We sell low-priced eyewear to people who work at screens all day and don't need a prescription. We want our own full-rim plastic eyeglasses with clear, unpowered lenses.

1. Fit adult heads 130 to 150 mm wide above the ears, with the ears about 115 mm behind the front. The grip should be no more than 1.5 N a side.
2. Either arm may be pulled outward with 2 N at the ear without a lasting bend.
3. Lens power is zero within 0.12 dioptre. The lenses take out some violet and blue light and withstand daily wiping.
4. An optician can later fit other lenses with the trade's edge: a V with flanks at 60 degrees in front and 49 degrees behind, measured from the lens's plane, for a groove 0.5 mm deep.
5. The complete glasses weigh no more than 30 g.
6. Folded, they fit our stock case, which is 155 x 55 x 40 mm inside.
7. The arms stay wherever the hand leaves them, in any position. Looseness from wear can be taken up at a shop counter.
8. They keep their shape in a parked car at 70 °C, and withstand sweat and skin grease.
9. They pass ISO 12870, including its limit on nickel release.
10. From the front they look glossy and dark, with a small bright, silvery touch on each side and no fasteners in view.
11. We expect to sell 200,000 pairs a year. This is a cheap product, so cost matters more than anything except fit and the standard.

The designer's answer:

**1. What the head does to the frame**

The ear sits about 100 mm behind the hinge. A pull of 2 N there gives 200 N mm at the hinge and a little more in the front. This is the governing load, and it passes through arm, hinge, end piece, rim and bridge. Wearing is gentler but lasts all day, so the frame should be springy rather than stiff.

**2. One moulded front, and the resin for it**

A metal frame with pad arms needs rim screws, joints and adjustment, which a cheap product can't carry. Cellulose acetate cut from sheet looks good, but every front would need routing, and it starts to lose its shape near 70 °C under load. I choose injection-moulded polycarbonate (PC), which softens near 145 °C. Rims, bridge, nose pads and end pieces are one piece, 140 x 47 mm.

The rims are 4 mm deep. At the middle of the lens they are 3.1 mm wide above and 2.1 mm below. With rounded edges and the groove, the two bars together have a section modulus of about 12 mm³. At 2 N the stress is 2 x 114 / 12 = 19 MPa, against a yield of about 60. The bridge is 6.4 mm high and 4.3 mm thick at its middle: 2 x 117.5 / 19.7 = 12 MPa. Its hollow back is cut through bridge and rims alike, so there is no step where they join.

The nose pads are splayed 25 degrees and lean 18 degrees, to lie flat on the sides of the nose.

**3. Lenses without power that still follow the face**

A flat lens has no power either, but the rim is curved to a radius of 260 mm. Over a half-width of 26 mm that curve falls 26² / (2 x 260) = 1.3 mm, and the 4 mm rim would have to grow by as much. I make each lens a shell 1.8 mm thick between concentric spheres of 258.7 and 256.9 mm. With an index of 1.586 its power is about -0.01 dioptre.

Two PC lenses weigh 1,850 mm² x 1.8 mm x 2 x 1.2 mg/mm³ = 8 g. Glass would add nearly 9 g and take the 23 g pair past 30 g. PC also takes a blue absorber in the resin. It scratches easily, so the lenses get a clear siloxane hard coat.

**4. Holding a lens in a closed rim**

A split rim needs a screw and a barrel on each side. A closed rim needs neither: the lens goes in nasal edge first and is thumbed in from the front. Its V is drawn 0.05 mm larger than the groove all round, so the rim stays taut. A 0.2 mm land blunts the tip, which leaves the flanks to carry the grip. The outline isn't round, so the lens can't turn.

**5. A hinge that stays where it is left**

An arm weighs about 3 g with its centre some 60 mm from the pivot, so its weight asks for about 2 N mm. A spring hinge adds pieces for flexibility that the frame already has. A five-leaf hinge would grow from 3.8 to about 5.9 mm high, which leaves under 0.5 mm of plastic above and below it in a 6.8 mm arm.

I use three leaves: one eye 1.5 mm thick between two ears, with an M1.6 x 4 screw as pivot. The screw threads into the lower ear only, so it turns with the arm and folding doesn't unwind it. The upper ear is just 0.6 mm thick, so that it can spring through the slot's 0.015 mm of play.

- I estimate that closing the play takes 15 N. Beyond that, about 0.4 of the screw's force reaches the eye, at its far edge.
- At 30 N on the screw and a friction coefficient of 0.2, the hinge holds 0.4 x 15 x 0.2 x 1.8 x 2 = 4 N mm.
- The ear's root then sees (30 x 2.4 - 6 x 4.2) / 0.276 = about 170 MPa. Sintered 316 yields near 175, so this ear is worked too hard: another 0.015 mm of play, from tolerance or wear, would take all 30 N to close and give 30 x 2.4 / 0.276 = 260 MPa.

**6. Letting plastic take the opening stop**

The square end of the arm meets the flat back of the end piece, outboard of the pivot. The plastic is pressed and the hinge is pulled. With the contact centred 4.7 mm from the pivot, the pull is 200 / 4.7 = 43 N. The eye's section of 2.9 mm² sees 15 MPa.

Both hinge halves are anchored by waisted feet with the plastic moulded round them. The front foot's shoulders press on the plastic with 43 / 1.8 = 24 MPa. Screws into PC would load it at the threads and cost an operation each.

**7. Arms that bend before they pinch**

The arms are PC, 4.4 mm thick at the hinge, about 3.4 mm along the middle and 4 mm at the tip. At the ears they stand about 111 mm apart when free. Front and arm together should give some 20 mm per newton, so heads of 130 to 150 mm feel about 0.5 to 1 N a side. At the hinge pocket the section modulus is about 10 mm³, so 2 N gives about 20 MPa.

**8. The bright touch**

Foil or paint wears off a raised corner. A plated zinc stud with five fanned ribs lasts longer. It has two 0.85 mm pins in 1 mm blind holes, with a drop of epoxy. Pressed-in pins would keep the PC under stress and could craze it. The holes stop 1 mm short of the hinge foot.

**9. Making it at 200,000 pairs a year**

- **Front:** moulded over both hinge halves, pulled front to back, with 1 degree of draft on the outer wall. The gate is at one end piece; a gate at each end would put a weld line in the bridge. The mould's hinge pockets stand 126.56 mm apart, for 125.8 mm after shrinkage.
- **Lens grooves:** our moulds can strip only 0.25 mm off a core, so the 0.5 mm groove is milled afterwards, each from one zero.
- **Lenses:** one moulded 58 x 46 mm blank serves both hands. It is coated, then edged in one set-up.
- **Arms:** moulded over their hinge halves, with the pull across the thickness.
- **Front hinge halves:** blanked from nickel silver strip, then drilled.
- **Arm hinge halves:** metal injection moulded in 316 stainless steel, with the slot broached and the holes drilled and tapped. One part serves both sides.
- **Studs:** die cast, tumbled and plated.
- **Bought:** two stainless M1.6 x 4 pan-head screws with a locking patch.

**10. Putting it together**

1. Load the hinge halves into the moulds; mould the front and arms.
2. Mill the lens grooves, then polish.
3. Glue in both studs from the front.
4. Slide each arm's ears over its eye.
5. Drive the screws from above until the arms hold their place.
6. Snap in both lenses and check the seat all round.
7. True the arms warm on a flat plate, clean and inspect.

**11. Check against the brief**

1. Fit and grip: to be tested. The estimate is 0.5 to 1 N a side, and the ear bend lies about 98 to 118 mm behind the front.
2. 2 N outward: to be tested. The plastic sections worked out above see about 25 MPa or less, but the screw, the arm's hinge anchor and the upper ear, which is already near yield and must change as in 7, carry the pull too. Creep in long wear is also to be tested.
3. Power: -0.01 dioptre as drawn, against 0.12; moulding, coating and the rim's grip can add to it, so fitted lenses are to be measured. Blue filtering and wiping: to be tested.
4. Trade edge: missed in part. The drawn groove meets it, but as milled the back flank is three steps, with hollows up to 0.14 mm behind the true flank; the step edges carry the lens. Before release the groove must instead be milled with a cutter ground to both flanks, its spindle in line with each lens's axis. A trial cut has to show that it clears the nose pads, and the special cutter and tilted fixture will add some cost. The model doesn't yet include this new way of milling the groove.
5. Mass: met, 23 g.
6. Case: met, 140 x 47 x about 33 mm folded.
7. Arms stay put: 4 N mm against 2 by calculation, at the drawn play only; to be tested. Taking up wear with the screw isn't shown, as it bends the upper ear past yield. Before release the arm hinge needs a stronger steel or a longer ear, and the play a tolerance.
8. Heat, sweat and grease: to be tested, above all the rim's grip on the lens at 70 °C.
9. ISO 12870: to be tested. The nickel silver eyes and the plated studs need the nickel release test.
10. Looks: met. The front is polished black and the arms are dark blue; the hinges and screws are hidden behind the end pieces.
11. Cost: not costed; moulds, pieces and labour have to be priced before release. Milling the grooves is the operation I would most like to lose.

Trade-offs, some still open:

- The second arm folds only 82.6 degrees, because it lies on the first, which folds 86.
- The upper ear may take a slight set at first tightening, most likely at the slot's sharp corner; the friction is set afterwards. This stays open until the hinge is changed.
- The lip of plastic under the arm's hinge base thins to nothing at the rounded edge and could chip; the rounding must be redrawn to stop short of the hinge.
- Each rim has a weld line where the melt rejoins, which the stress sums leave out; the 2 N test must load both.

design.py (build123d, millimetres) builds the pieces and their assembly, and ends with product, the parts list, where each made piece names the folder of its shop programs. Its other words: bodies: what moves as one, the first standing still; joins: how the copies of a body hold; joints: a tree, each at 0 in the pose drawn; holds_by: the pair that keeps a setting, or hand, or load; stops: copies that meet at the end of a range; order: each copy with the way it comes from, and how far; show: about six seconds of the product at work; yearly: how many are made in a year; spec: the ratings, loads, sizes and flows of such a product.

FILE: design.py
"""Full-rim eyeglasses: a moulded front, two snapped-in lenses and two temples on three-knuckle hinges."""
from functools import cache
from math import asin, degrees, radians, sqrt, tan

from build123d import *


# Rim and lens, as (x, z) from the middle of the right-hand opening; right and left are as seen from the front
EYE_X, EYE_Z = 35.4, 23
EYE = [(-25.8, 8.2), (-23.4, 15), (-14.6, 19.1), (-5.5, 20.5), (3.5, 20.9), (12.7, 20.3), (19, 18.7), (24.6, 13.6), (26, 6),
       (24.4, -7), (19.2, -16.2), (11, -20.1), (0.8, -20.9), (-8.4, -20), (-15.8, -17.2), (-20.6, -12.5), (-24.8, -0.3)]
BROW = [(-29.2, 16.6), (-20.5, 20.3), (-5.4, 23.7), (3.6, 24), (22, 22.7), (34.7, 20.6)]
CHEEK = [(34.7, 13.5), (32.1, 11.3), (31, 9.1), (30.2, 5.3), (27.5, -6.9), (23.1, -15.9), (17.2, -20.4), (0.7, -23),
         (-16.1, -19.9), (-24.1, -12.2), (-28.8, -0.2), (-30.3, 5.2)]
KEYHOLE = (-29.4, 7.8)
CORNER_R = 1.4
FACE_R = 260  # front, back and lenses lie on spheres about one centre
RIM_DEPTH = 4
FRONT_EDGE_R, BACK_EDGE_R = 0.9, 0.6
DRAFT, OUTLINE_Y = 1, 6  # the outer wall has its drawn size at this depth, and narrows toward the back
LENS_T, LENS_DEPTH = 1.8, 2.2  # thickness, and its middle behind the rim's face
BLANK_W, BLANK_H, BLANK_R = 58, 46, 16  # the blank that either lens is edged from
GROOVE, FRONT_FLANK, BACK_FLANK, BEVEL_LAND = 0.5, 60, 49, 0.2  # the opticians' V groove and bevel of 109 degrees, steeper toward the eye
LENS_GRIP = 0.05  # the bevel is so much larger than the groove all round, and keeps the rim taut
TRACE_POINTS = 48  # round the lens
PAD_AT, PAD_LEAN, PAD_SPLAY = (-28.1, 2.8, -2.5), 18, 25  # where the nose pad's face leaves the rim's wall, and its angles
PAD_ROOT = 3.9  # its width there; the pad's far edge shows through the lens
PAD_HEIGHT, PAD_R, PAD_EDGE_R, PAD_DEPTH = 5.2, 8.5, 0.7, 3.3  # it begins at this depth, just behind the lens
LUG_X, LUG_Z, LUG_BACK = 24.6, 13, 15  # the end piece's inner side, underside and stop face
LUG_H, LUG_R, LUG_DRAFT = 9.5, 4, 5

# Bridge, as (x, z) from the middle of the front
BRIDGE_TOP = [(0, 17.6), (5.9, 17.4), (8.8, 17.2)]
BRIDGE_ARCH = [(0, 11.2), (3.7, 10.6), (5.3, 9.6), (5.9, 8.4), (6.1, 7.2)]
BRIDGE_R, BRIDGE_RISE, BRIDGE_EDGE_R = 18, 1.2, 0.7
BRIDGE_T, BRIDGE_BACK_R = 4.3, 21  # its hollow back runs out on the backs of the rims without a step

# Stud, as (x, z) from its middle
STUD_AT = (29.1, 16.4)
STUD = [(-2.2, -1.1), (1.5, -1.1), (2.8, 1.8), (-2.2, 0.4)]
STUD_T, STUD_SUNK, STUD_CORNER_R = 0.8, 0.3, 0.2
STUD_RIBS, FLUTE_DEPTHS = 5, (0.08, 0.2)  # the V flutes between the ribs deepen outward
STUD_PINS, PIN_LENGTH, PIN_CHAMFER = [(-1.2, -0.2), (0.8, 0)], 1.6, 0.15
PIN_HOLE, PIN_HOLE_DEPTH, PIN_PLAY, SEAT_PLAY = 1, 1.9, 0.15, 0.1  # with room for epoxy

# Hinge, as (x, y) from the pivot
SET_BACK = 3.5
PIVOT = (62.9, LUG_BACK + SET_BACK, 17)
KNUCKLE_R, KNUCKLE_T, KNUCKLE_BORE = 1.8, 1.5, 1.65
UPPER_EAR, LOWER_EAR, EAR_BORE = 0.6, 1.7, 1.65
SLOT_FLOOR, SLOT_PLAY, SLOT_LEAD = 2.4, 0.015, 0.15  # the screw springs the thin upper ear through this play, onto the eye
SCREW_D, SCREW_LENGTH, HEAD_D, HEAD_H = 1.6, 4, 3.2, 1.3  # ISO 7045 M1.6 x 4
FRONT_FOOT = [(KNUCKLE_R, -4), (1.2, -4.4), (1.2, -5.2), (KNUCKLE_R, -5.6), (KNUCKLE_R, -6.9)]
TEMPLE_BASE = [(0, KNUCKLE_R), (1.6, 2.3), (3.2, 2.3)]
TEMPLE_FOOT = [(SLOT_FLOOR, 1.3), (4.1, 1.3), (4.1, 2.2), (5, 2.2)]
FOOT_TOP, FOOT_T = 0.7, 2.2  # the temple's foot is a low tongue, which leaves a full rail of plastic above and below it
FOOT_R, FOOT_EDGE_R = 0.3, 0.25

# Temple, from the pivot: its side as (y, z), and its plan as (y, inner x, outer x)
TEMPLE_SIDE = [(-SET_BACK, 3.4), (15, 1.5), (45, -2.9), (70, -6.9), (82, -9.6), (92, -13.2), (102, -18.3), (115, -25.6), (125, -31.5),
               (129.2, -34.6), (129.4, -38), (126, -40), (121.5, -38.6), (110, -30.6), (99, -22.6), (89, -16.5), (80, -13.2),
               (70, -11.2), (45, -8.3), (15, -5.1), (-SET_BACK, -3.4)]
TEMPLE_PLAN = [(-5, 2.5, 6.9), (5, 2.5, 6.9), (24, 3.3, 6.8), (45, 3.3, 6.7), (62, 2.2, 5.6), (82, -1.5, 1.9), (101, -7.8, -4.2), (132, -19.4, -15.1)]
TEMPLE_EDGE_R = 1.6
FOLD, SECOND_FOLD = 86, 82.6  # the first temple meets the far rim, the second meets the first

CENTRE = Vector(-EYE_X, FACE_R, 0)
WRAP = degrees(asin(EYE_X / FACE_R))
LENS_AXIS = Vector(0, 1, 0).rotate(Axis.Z, WRAP)
SLOT_HEIGHT = KNUCKLE_T + SLOT_PLAY
EAR_TOP = SLOT_HEIGHT - KNUCKLE_T / 2 + UPPER_EAR


def ball(depth):
    """All that lies more than depth behind the rim's face."""
    return Solid.make_sphere(FACE_R - depth, Plane(CENTRE))


def on_ball(x, z, depth=0):
    return Vector(x, FACE_R - sqrt((FACE_R - depth) ** 2 - (x + EYE_X) ** 2 - z ** 2), z)


def across(y):
    """The sketch plane of the front at y."""
    return Plane.XZ.offset(-y)


def mirrored(piece):
    with BuildPart() as other:
        add(piece.mirror(Plane.YZ))
    return other.part


def both_sides(half):
    return [(x, -y) for x, y in half] + half[::-1]


OPENING = Edge.make_spline([Vector(x, 0, z) for x, z in EYE], periodic=True)
LENS_CROWN = on_ball(0, 0)
LENS_SEAT = Pos(LENS_CROWN) * Rot(Z=WRAP)
PAD_PLACE = Pos(PAD_AT) * Rot(Y=-PAD_LEAN)
STUD_SEAT = on_ball(*STUD_AT)
STUD_FACE = Plane((0, 0, 0), x_dir=Axis.Z.direction.cross(STUD_SEAT - CENTRE), z_dir=STUD_SEAT - CENTRE)


def groove_root(u, inset=0):
    """The point of the groove's root at u (0 to 1) round the opening, drawn in by inset."""
    along = OPENING % u
    root = OPENING @ u + along.cross(Axis.Y.direction) * GROOVE
    return on_ball(root.X, root.Z, LENS_DEPTH) - along.cross(LENS_AXIS).normalized() * inset


def bevel(land=0, grip=0):
    """A plug through the opening, with the V ridge that lens and groove share."""
    front, back = -tan(radians(FRONT_FLANK)), tan(radians(BACK_FLANK))
    inset, tip = 2 * GROOVE, land / (back - front)

    def ring(spots):
        return Wire([Edge.make_spline(spots, periodic=True, parameters=list(range(len(spots) + 1)))])

    steps = [(k + 0.5) / TRACE_POINTS for k in range(TRACE_POINTS)]
    section = sorted({(slope * down, down) for slope in (front, back) for down in (tip, inset)})
    ridge = [ring([groove_root(u, down - grip) + LENS_AXIS * h for u in steps]) for h, down in section]
    first, last = (ring([Vector(p.X, y, p.Z) for p in (groove_root(u, inset - grip) for u in steps)]) for y in (-1, LUG_BACK))
    return Solid.make_loft([first, *ridge, last], ruled=True)


def stud_plate(play=0):
    with BuildPart() as plate:
        with BuildSketch(STUD_FACE.offset(-STUD_SUNK)) as outline:
            Polygon(*STUD, align=None)
            fillet(outline.vertices(), STUD_CORNER_R)
            if play:
                offset(amount=play)
        extrude(amount=STUD_T, dir=(0, -1, 0))
    return plate.part


def nose_pad():
    """A round-topped wedge behind the rim; its face is splayed to lie flat on the side of the nose."""
    with BuildPart() as pad:
        with BuildSketch(PAD_PLACE):
            Trapezoid(PAD_ROOT, PAD_HEIGHT + PAD_EDGE_R, 90 - PAD_SPLAY, 90 - DRAFT, align=Align.MIN)
        extrude(amount=PAD_R, both=True)
        with Locations(PAD_PLACE * Pos(Y=PAD_HEIGHT - PAD_R)):
            Cylinder(PAD_R, 3 * PAD_ROOT, rotation=(0, 90, 0), mode=Mode.INTERSECT)
        fillet(pad.edges().filter_by(GeomType.LINE, reverse=True), PAD_EDGE_R)
        add(ball(PAD_DEPTH), mode=Mode.INTERSECT)
    return pad.part


def bridge_hollow():
    """The room behind the bridge, which is cut from bridge and rims alike."""
    return Pos(Y=BRIDGE_BACK_R + BRIDGE_T - BRIDGE_RISE) * Cylinder(BRIDGE_BACK_R, 2 * EYE_Z, mode=Mode.PRIVATE)


def rim():
    """The right half of the front: rim, end piece, nose pad and the stud's seat."""
    with BuildSketch() as outline:
        with BuildLine():
            Spline(BROW)
            Line(BROW[-1], CHEEK[0])
            Spline(CHEEK)
            Polyline(CHEEK[-1], KEYHOLE, BROW[0])
        make_face()
        fillet(outline.vertices(), CORNER_R)
    with BuildPart(mode=Mode.PRIVATE) as lug:
        with BuildSketch(across(LUG_BACK)):
            with Locations((LUG_X, LUG_Z)):
                RectangleRounded(4 * LUG_R, LUG_H, LUG_R, align=Align.MIN)
        extrude(amount=RIM_DEPTH + 2, taper=-LUG_DRAFT)
        fillet(lug.edges().group_by(Axis.Y)[-1], BACK_EDGE_R)
    with BuildPart() as part:
        for y in (-1, LUG_BACK + 1):
            with BuildSketch(across(y)):
                add(scale(outline.sketch, 1 - (y - OUTLINE_Y) * tan(radians(DRAFT)) / EYE_Z, about=(0, 0, 0), mode=Mode.PRIVATE))
        loft()
        add(ball(0), mode=Mode.INTERSECT)
        add(ball(RIM_DEPTH) - lug.part, mode=Mode.SUBTRACT)
        extrude(Face(Wire([OPENING])), LUG_BACK, dir=(0, 1, 0), mode=Mode.SUBTRACT)
        face, back = part.faces().filter_by(GeomType.SPHERE).sort_by(SortBy.AREA, reverse=True)
        fillet(face.edges(), FRONT_EDGE_R)
        fillet([e for e in back.edges() if lug.part.distance_to(e @ 0.5) > 0.01], BACK_EDGE_R)
        add(Pos(X=-EYE_X) * bridge_hollow(), mode=Mode.SUBTRACT)
        split(bisect_by=Plane(PAD_PLACE * Rot(Z=-PAD_SPLAY) * Plane.YZ.location))  # the pad's face runs on across the rim's corner
        add(nose_pad())
        with Locations(STUD_SEAT):
            add(stud_plate(SEAT_PLAY), mode=Mode.SUBTRACT)
        with BuildSketch(across(STUD_SEAT.Y + PIN_HOLE_DEPTH)):
            with Locations(STUD_AT), Locations(STUD_PINS):
                Circle(PIN_HOLE / 2)
        extrude(amount=RIM_DEPTH, mode=Mode.SUBTRACT)
    return part.part


def bridge():
    """An arched bar that bows forward; its ends run into the rims and leave a crease on each side."""
    with BuildPart() as part:
        with BuildSketch(across(2 * RIM_DEPTH)):
            with BuildLine():
                for half in (BRIDGE_TOP, BRIDGE_ARCH):
                    Spline([(-x, z) for x, z in half[:0:-1]] + half)
                Polyline(BRIDGE_ARCH[-1], (BRIDGE_TOP[-1][0], BRIDGE_ARCH[-1][1]), BRIDGE_TOP[-1])
                mirror(edges(Select.LAST), Plane.YZ)
            make_face()
        extrude(amount=3 * RIM_DEPTH)
        with BuildSketch():
            with Locations((0, BRIDGE_R - BRIDGE_RISE)):
                Circle(BRIDGE_R)
        extrude(amount=EYE_Z, mode=Mode.INTERSECT)
        add(bridge_hollow(), mode=Mode.SUBTRACT)
        fillet([e for f in part.faces().filter_by(GeomType.CYLINDER) for e in f.edges().sort_by(SortBy.LENGTH)[-2:]], BRIDGE_EDGE_R)
        add(Pos(X=EYE_X) * ball(RIM_DEPTH), mode=Mode.SUBTRACT)
    return part.part


def front_body():
    with BuildPart() as front:
        with Locations((EYE_X, 0, 0)):
            add(rim())
        mirror(about=Plane.YZ)
        add(bridge())
    return front.part


def make_front():
    # A maker strips the groove off the core; this shop's moulds strip only 0.25, so it is milled
    groove = Pos(EYE_X, 0, 0) * (bevel() - ball(LENS_DEPTH + LENS_T / 2))
    foot = Pos(PIVOT) * front_hinge_blank()
    with BuildPart() as front:
        add(front_body())
        add([groove, foot, groove.mirror(Plane.YZ), foot.mirror(Plane.YZ)], mode=Mode.SUBTRACT)
    return front.part


def lens_blank():
    """An unpowered shell about the lens's own axis."""
    with BuildPart() as blank:
        with BuildSketch(across(2 * RIM_DEPTH)):
            RectangleRounded(BLANK_W, BLANK_H, BLANK_R)
        extrude(amount=2 * RIM_DEPTH)
        add(Pos(X=EYE_X) * ball(LENS_DEPTH - LENS_T / 2), mode=Mode.INTERSECT)
        add(Pos(X=EYE_X) * ball(LENS_DEPTH + LENS_T / 2), mode=Mode.SUBTRACT)
    return blank.part


@cache
def make_right_lens():
    with BuildPart() as lens:
        add(lens_blank())
        add(LENS_SEAT.inverse() * bevel(BEVEL_LAND, LENS_GRIP), mode=Mode.INTERSECT)
    return lens.part


def make_left_lens():
    return mirrored(make_right_lens())


def temple_body():
    """The side outline, cut to the bow of the plan and rounded along both edges."""
    with BuildPart() as temple:
        with BuildSketch(Plane.YZ):
            with BuildLine():
                Spline(TEMPLE_SIDE)
                Line(TEMPLE_SIDE[-1], TEMPLE_SIDE[0])
            make_face()
        extrude(amount=EYE_X, both=True)
        with BuildSketch():
            with BuildLine():
                inner = Spline([(x, y) for y, x, _ in TEMPLE_PLAN])
                outer = Spline([(x, y) for y, _, x in TEMPLE_PLAN])
                for end in (0, 1):
                    Line(inner @ end, outer @ end)
            make_face()
        extrude(amount=2 * EYE_Z, both=True, mode=Mode.INTERSECT)
        fillet(temple.edges().sort_by(SortBy.LENGTH)[-2:], TEMPLE_EDGE_R)
    return temple.part


@cache
def make_right_temple():
    with BuildPart() as temple:
        add(temple_body())
        add(temple_hinge_blank(), mode=Mode.SUBTRACT)
    return temple.part


def make_left_temple():
    return mirrored(make_right_temple())


@cache
def front_hinge_blank():
    """One eye on a waisted foot, which the end piece is moulded round."""
    with BuildPart() as hinge:
        with BuildSketch() as outline:
            Polygon((-KNUCKLE_R, 0), *[(-x, y) for x, y in FRONT_FOOT], *FRONT_FOOT[::-1], (KNUCKLE_R, 0), align=None)
            fillet(outline.vertices().filter_by(lambda v: v.Y < 0), FOOT_R)
            Circle(KNUCKLE_R)
        extrude(amount=KNUCKLE_T / 2, both=True)
    return hinge.part


def make_front_hinge():
    with BuildPart() as hinge:
        add(front_hinge_blank())
        Hole(KNUCKLE_BORE / 2)
    return hinge.part


@cache
def temple_hinge_blank(stock=0):
    """Two ears on a base with a waisted foot, and stock left on the slot's cheeks. The screw draws the ears onto the eye, and their friction holds the temple."""
    with BuildPart() as hinge:
        with BuildSketch(Plane.XY.offset(FOOT_TOP)) as foot:
            Polygon(*both_sides(TEMPLE_FOOT), align=None)
            fillet(foot.vertices(), FOOT_R)
        extrude(amount=-FOOT_T)
        fillet(hinge.edges().filter_by(Plane.XY), FOOT_EDGE_R)
        with BuildSketch(Plane.XY.offset(EAR_TOP)) as base:
            Polygon(*both_sides(TEMPLE_BASE), align=None)
            fillet(base.vertices().filter_by(lambda v: v.X > 0), FOOT_R)
            Circle(KNUCKLE_R)
        extrude(amount=-(UPPER_EAR + SLOT_HEIGHT + LOWER_EAR))
        with Locations((SLOT_FLOOR, 0, stock - KNUCKLE_T / 2)):
            Box(4 * KNUCKLE_R, 4 * KNUCKLE_R, SLOT_HEIGHT - 2 * stock, align=(Align.MAX, Align.CENTER, Align.MIN), mode=Mode.SUBTRACT)
        chamfer(hinge.edges(Select.LAST).filter_by(lambda e: e.center().X < SLOT_FLOOR - SLOT_LEAD), SLOT_LEAD)
    return hinge.part


@cache
def make_temple_hinge():
    with BuildPart() as hinge:
        add(temple_hinge_blank())
        Hole(SCREW_D / 2)  # M1.6 in the lower ear
        with Locations((0, 0, EAR_TOP)):
            Hole(EAR_BORE / 2, EAR_TOP)
    return hinge.part


@cache
def make_right_stud():
    with BuildPart() as stud:
        add(stud_plate())
        top = Plane(Pos(Y=-STUD_T) * STUD_FACE.offset(-STUD_SUNK).location)
        low_in, low_out, high_out, high_in = map(top.from_local_coords, STUD)
        for k in range(1, STUD_RIBS):
            start, end = low_in + (high_in - low_in) * k / STUD_RIBS, low_out + (high_out - low_out) * k / STUD_RIBS
            for share, depth in zip((-0.1, 1.1), FLUTE_DEPTHS):
                with BuildSketch(Plane(start + (end - start) * share, top.y_dir, top.x_dir)):
                    RegularPolygon(depth, 4)
            loft(mode=Mode.SUBTRACT)
        with BuildSketch(across(PIN_LENGTH)):
            with Locations(STUD_PINS):
                Circle((PIN_HOLE - PIN_PLAY) / 2)
        extrude(until=Until.NEXT)
        chamfer(stud.edges().group_by(Axis.Y)[-1], PIN_CHAMFER)
    return stud.part


def make_left_stud():
    return mirrored(make_right_stud())


def make_screw():
    with BuildPart() as screw:
        Cylinder(HEAD_D / 2, HEAD_H, align=(Align.CENTER, Align.CENTER, Align.MIN))
        fillet(screw.edges().sort_by(Axis.Z)[-1], 0.7)
        with Locations((0, 0, HEAD_H)):
            for turn in (0, 90):
                Box(1.7, 0.4, 1.4, rotation=(0, 0, turn), mode=Mode.SUBTRACT)
        Cylinder(SCREW_D / 2, SCREW_LENGTH, align=(Align.CENTER, Align.CENTER, Align.MAX))
    return screw.part


def placed(side, x, y, z):
    """A place of the front's right (1) or left (-1) side, in the product."""
    return Vector(side * x, y, z + EYE_Z)


RIGHT, LEFT = placed(1, *PIVOT), placed(-1, *PIVOT)

if __name__ == "__main__":
    assembly = Compound(children=[
        Pos(0, 0, EYE_Z) * make_front(),  # Front-1
        Pos(placed(1, *LENS_CROWN + (EYE_X, 0, 0))) * Rot(Z=WRAP) * make_right_lens(),  # Right lens-1
        Pos(placed(-1, *LENS_CROWN + (EYE_X, 0, 0))) * Rot(Z=-WRAP) * make_left_lens(),  # Left lens-1
        Pos(placed(1, *STUD_SEAT + (EYE_X, 0, 0))) * make_right_stud(),  # Right stud-1
        Pos(placed(-1, *STUD_SEAT + (EYE_X, 0, 0))) * make_left_stud(),  # Left stud-1
        *[Pos(pivot) * make_front_hinge() for pivot in (RIGHT, LEFT)],  # Front hinge
        Pos(RIGHT) * make_right_temple(),  # Right temple-1
        Pos(LEFT) * make_left_temple(),  # Left temple-1
        Pos(RIGHT) * make_temple_hinge(),  # Temple hinge-1
        Pos(LEFT) * Rot(0, 0, 180) * make_temple_hinge(),  # Temple hinge-2
        *[Pos(pivot + (0, 0, EAR_TOP)) * make_screw() for pivot in (RIGHT, LEFT)],  # Screw
    ])

SIDES = [("Right", 1, 1, RIGHT), ("Left", 2, -1, LEFT)]
product = {
    "name": "Eyeglasses",
    "yearly": 200000,
    "pieces": {
        "Front": {"folder": "front", "material": "PC", "finish": "black plastic"},
        "Right lens": {"folder": "right_lens", "material": "PC", "finish": "clear"},  # both lenses: hard-coated, of an optical grade with a blue absorber
        "Left lens": {"folder": "left_lens", "material": "PC", "finish": "clear"},
        "Right temple": {"folder": "right_temple", "material": "PC", "finish": "#0f2742 plastic"},
        "Left temple": {"folder": "left_temple", "material": "PC", "finish": "#0f2742 plastic"},
        "Right stud": {"folder": "right_stud", "material": "zinc", "finish": "silver"},  # both studs: silver in colour, plated with copper, nickel and chrome
        "Left stud": {"folder": "left_stud", "material": "zinc", "finish": "silver"},
        "Front hinge": {"folder": "front_hinge", "material": "nickel silver", "finish": "nickel silver"},
        "Temple hinge": {"folder": "temple_hinge", "material": "stainless steel 316", "finish": "stainless steel"},
        "Screw": {"bought": "ISO7045 M1.6x4", "material": "stainless steel 304", "finish": "stainless steel"},  # sold with a nylon locking patch
    },
    "bodies": {"front": ["Front-1"], **{f"{side.lower()} temple": [f"{side} temple-1", f"Temple hinge-{n}", f"Screw-{n}"] for side, n, _, _ in SIDES}},
    "joins": [join for side, n, _, _ in SIDES for join in (
        ["Front-1", f"Front hinge-{n}", "overmould"],
        [f"{side} temple-1", f"Temple hinge-{n}", "overmould"],
        [f"{side} lens-1", "Front-1", "snap"],
        [f"{side} stud-1", "Front-1", "glue"])],
    "joints": [{"name": f"{side.lower()} fold", "type": "hinge", "on": "front", "moves": f"{side.lower()} temple", "at": pivot, "axis": [0, 0, way],
                "range": [0, FOLD], "holds_by": [f"Temple hinge-{n}", f"Front hinge-{n}"]}  # past 0 the temple only springs outward
               for side, n, way, pivot in SIDES],
    "stops": [{"joint": f"{side.lower()} fold", "at": end, "between": [f"{side} temple-1", "Front-1"]} for side, *_ in SIDES for end in (0, FOLD)],
    "order": [
        {"put": ["Front hinge-1", "Front hinge-2"]},
        {"put": ["Front-1"], "from": [0, -1, 0], "travel": 20},  # moulded round both hinge feet, not slid on
        {"put": ["Right stud-1", "Left stud-1"], "from": [0, -1, 0], "travel": 15},
        *[step for side, n, way, _ in SIDES for step in (
            {"group": f"{side} arm", "steps": [
                {"put": [f"Temple hinge-{n}"]},
                {"put": [f"{side} temple-1"], "from": [way, 0, 0], "travel": 30}]},  # moulded round its hinge foot, not slid on
            {"put": [f"@{side} arm"], "from": [0, 1, 0], "travel": 15})],
        {"put": ["Screw-1", "Screw-2"], "from": [0, 0, 1], "travel": 15},
        {"put": ["Right lens-1", "Left lens-1"], "from": [0, -1, 0], "travel": 20},  # nasal edge first, then thumbed in all round
    ],
    "spec": {"size": [140, 149, 47], "grams": 23},
    "show": [{"move": {"left fold": FOLD}, "seconds": 1.5}, {"move": {"right fold": SECOND_FOLD}, "seconds": 1.5},
             {"move": {"right fold": 0}, "seconds": 1.5}, {"move": {"left fold": 0}, "seconds": 1.5}],
}
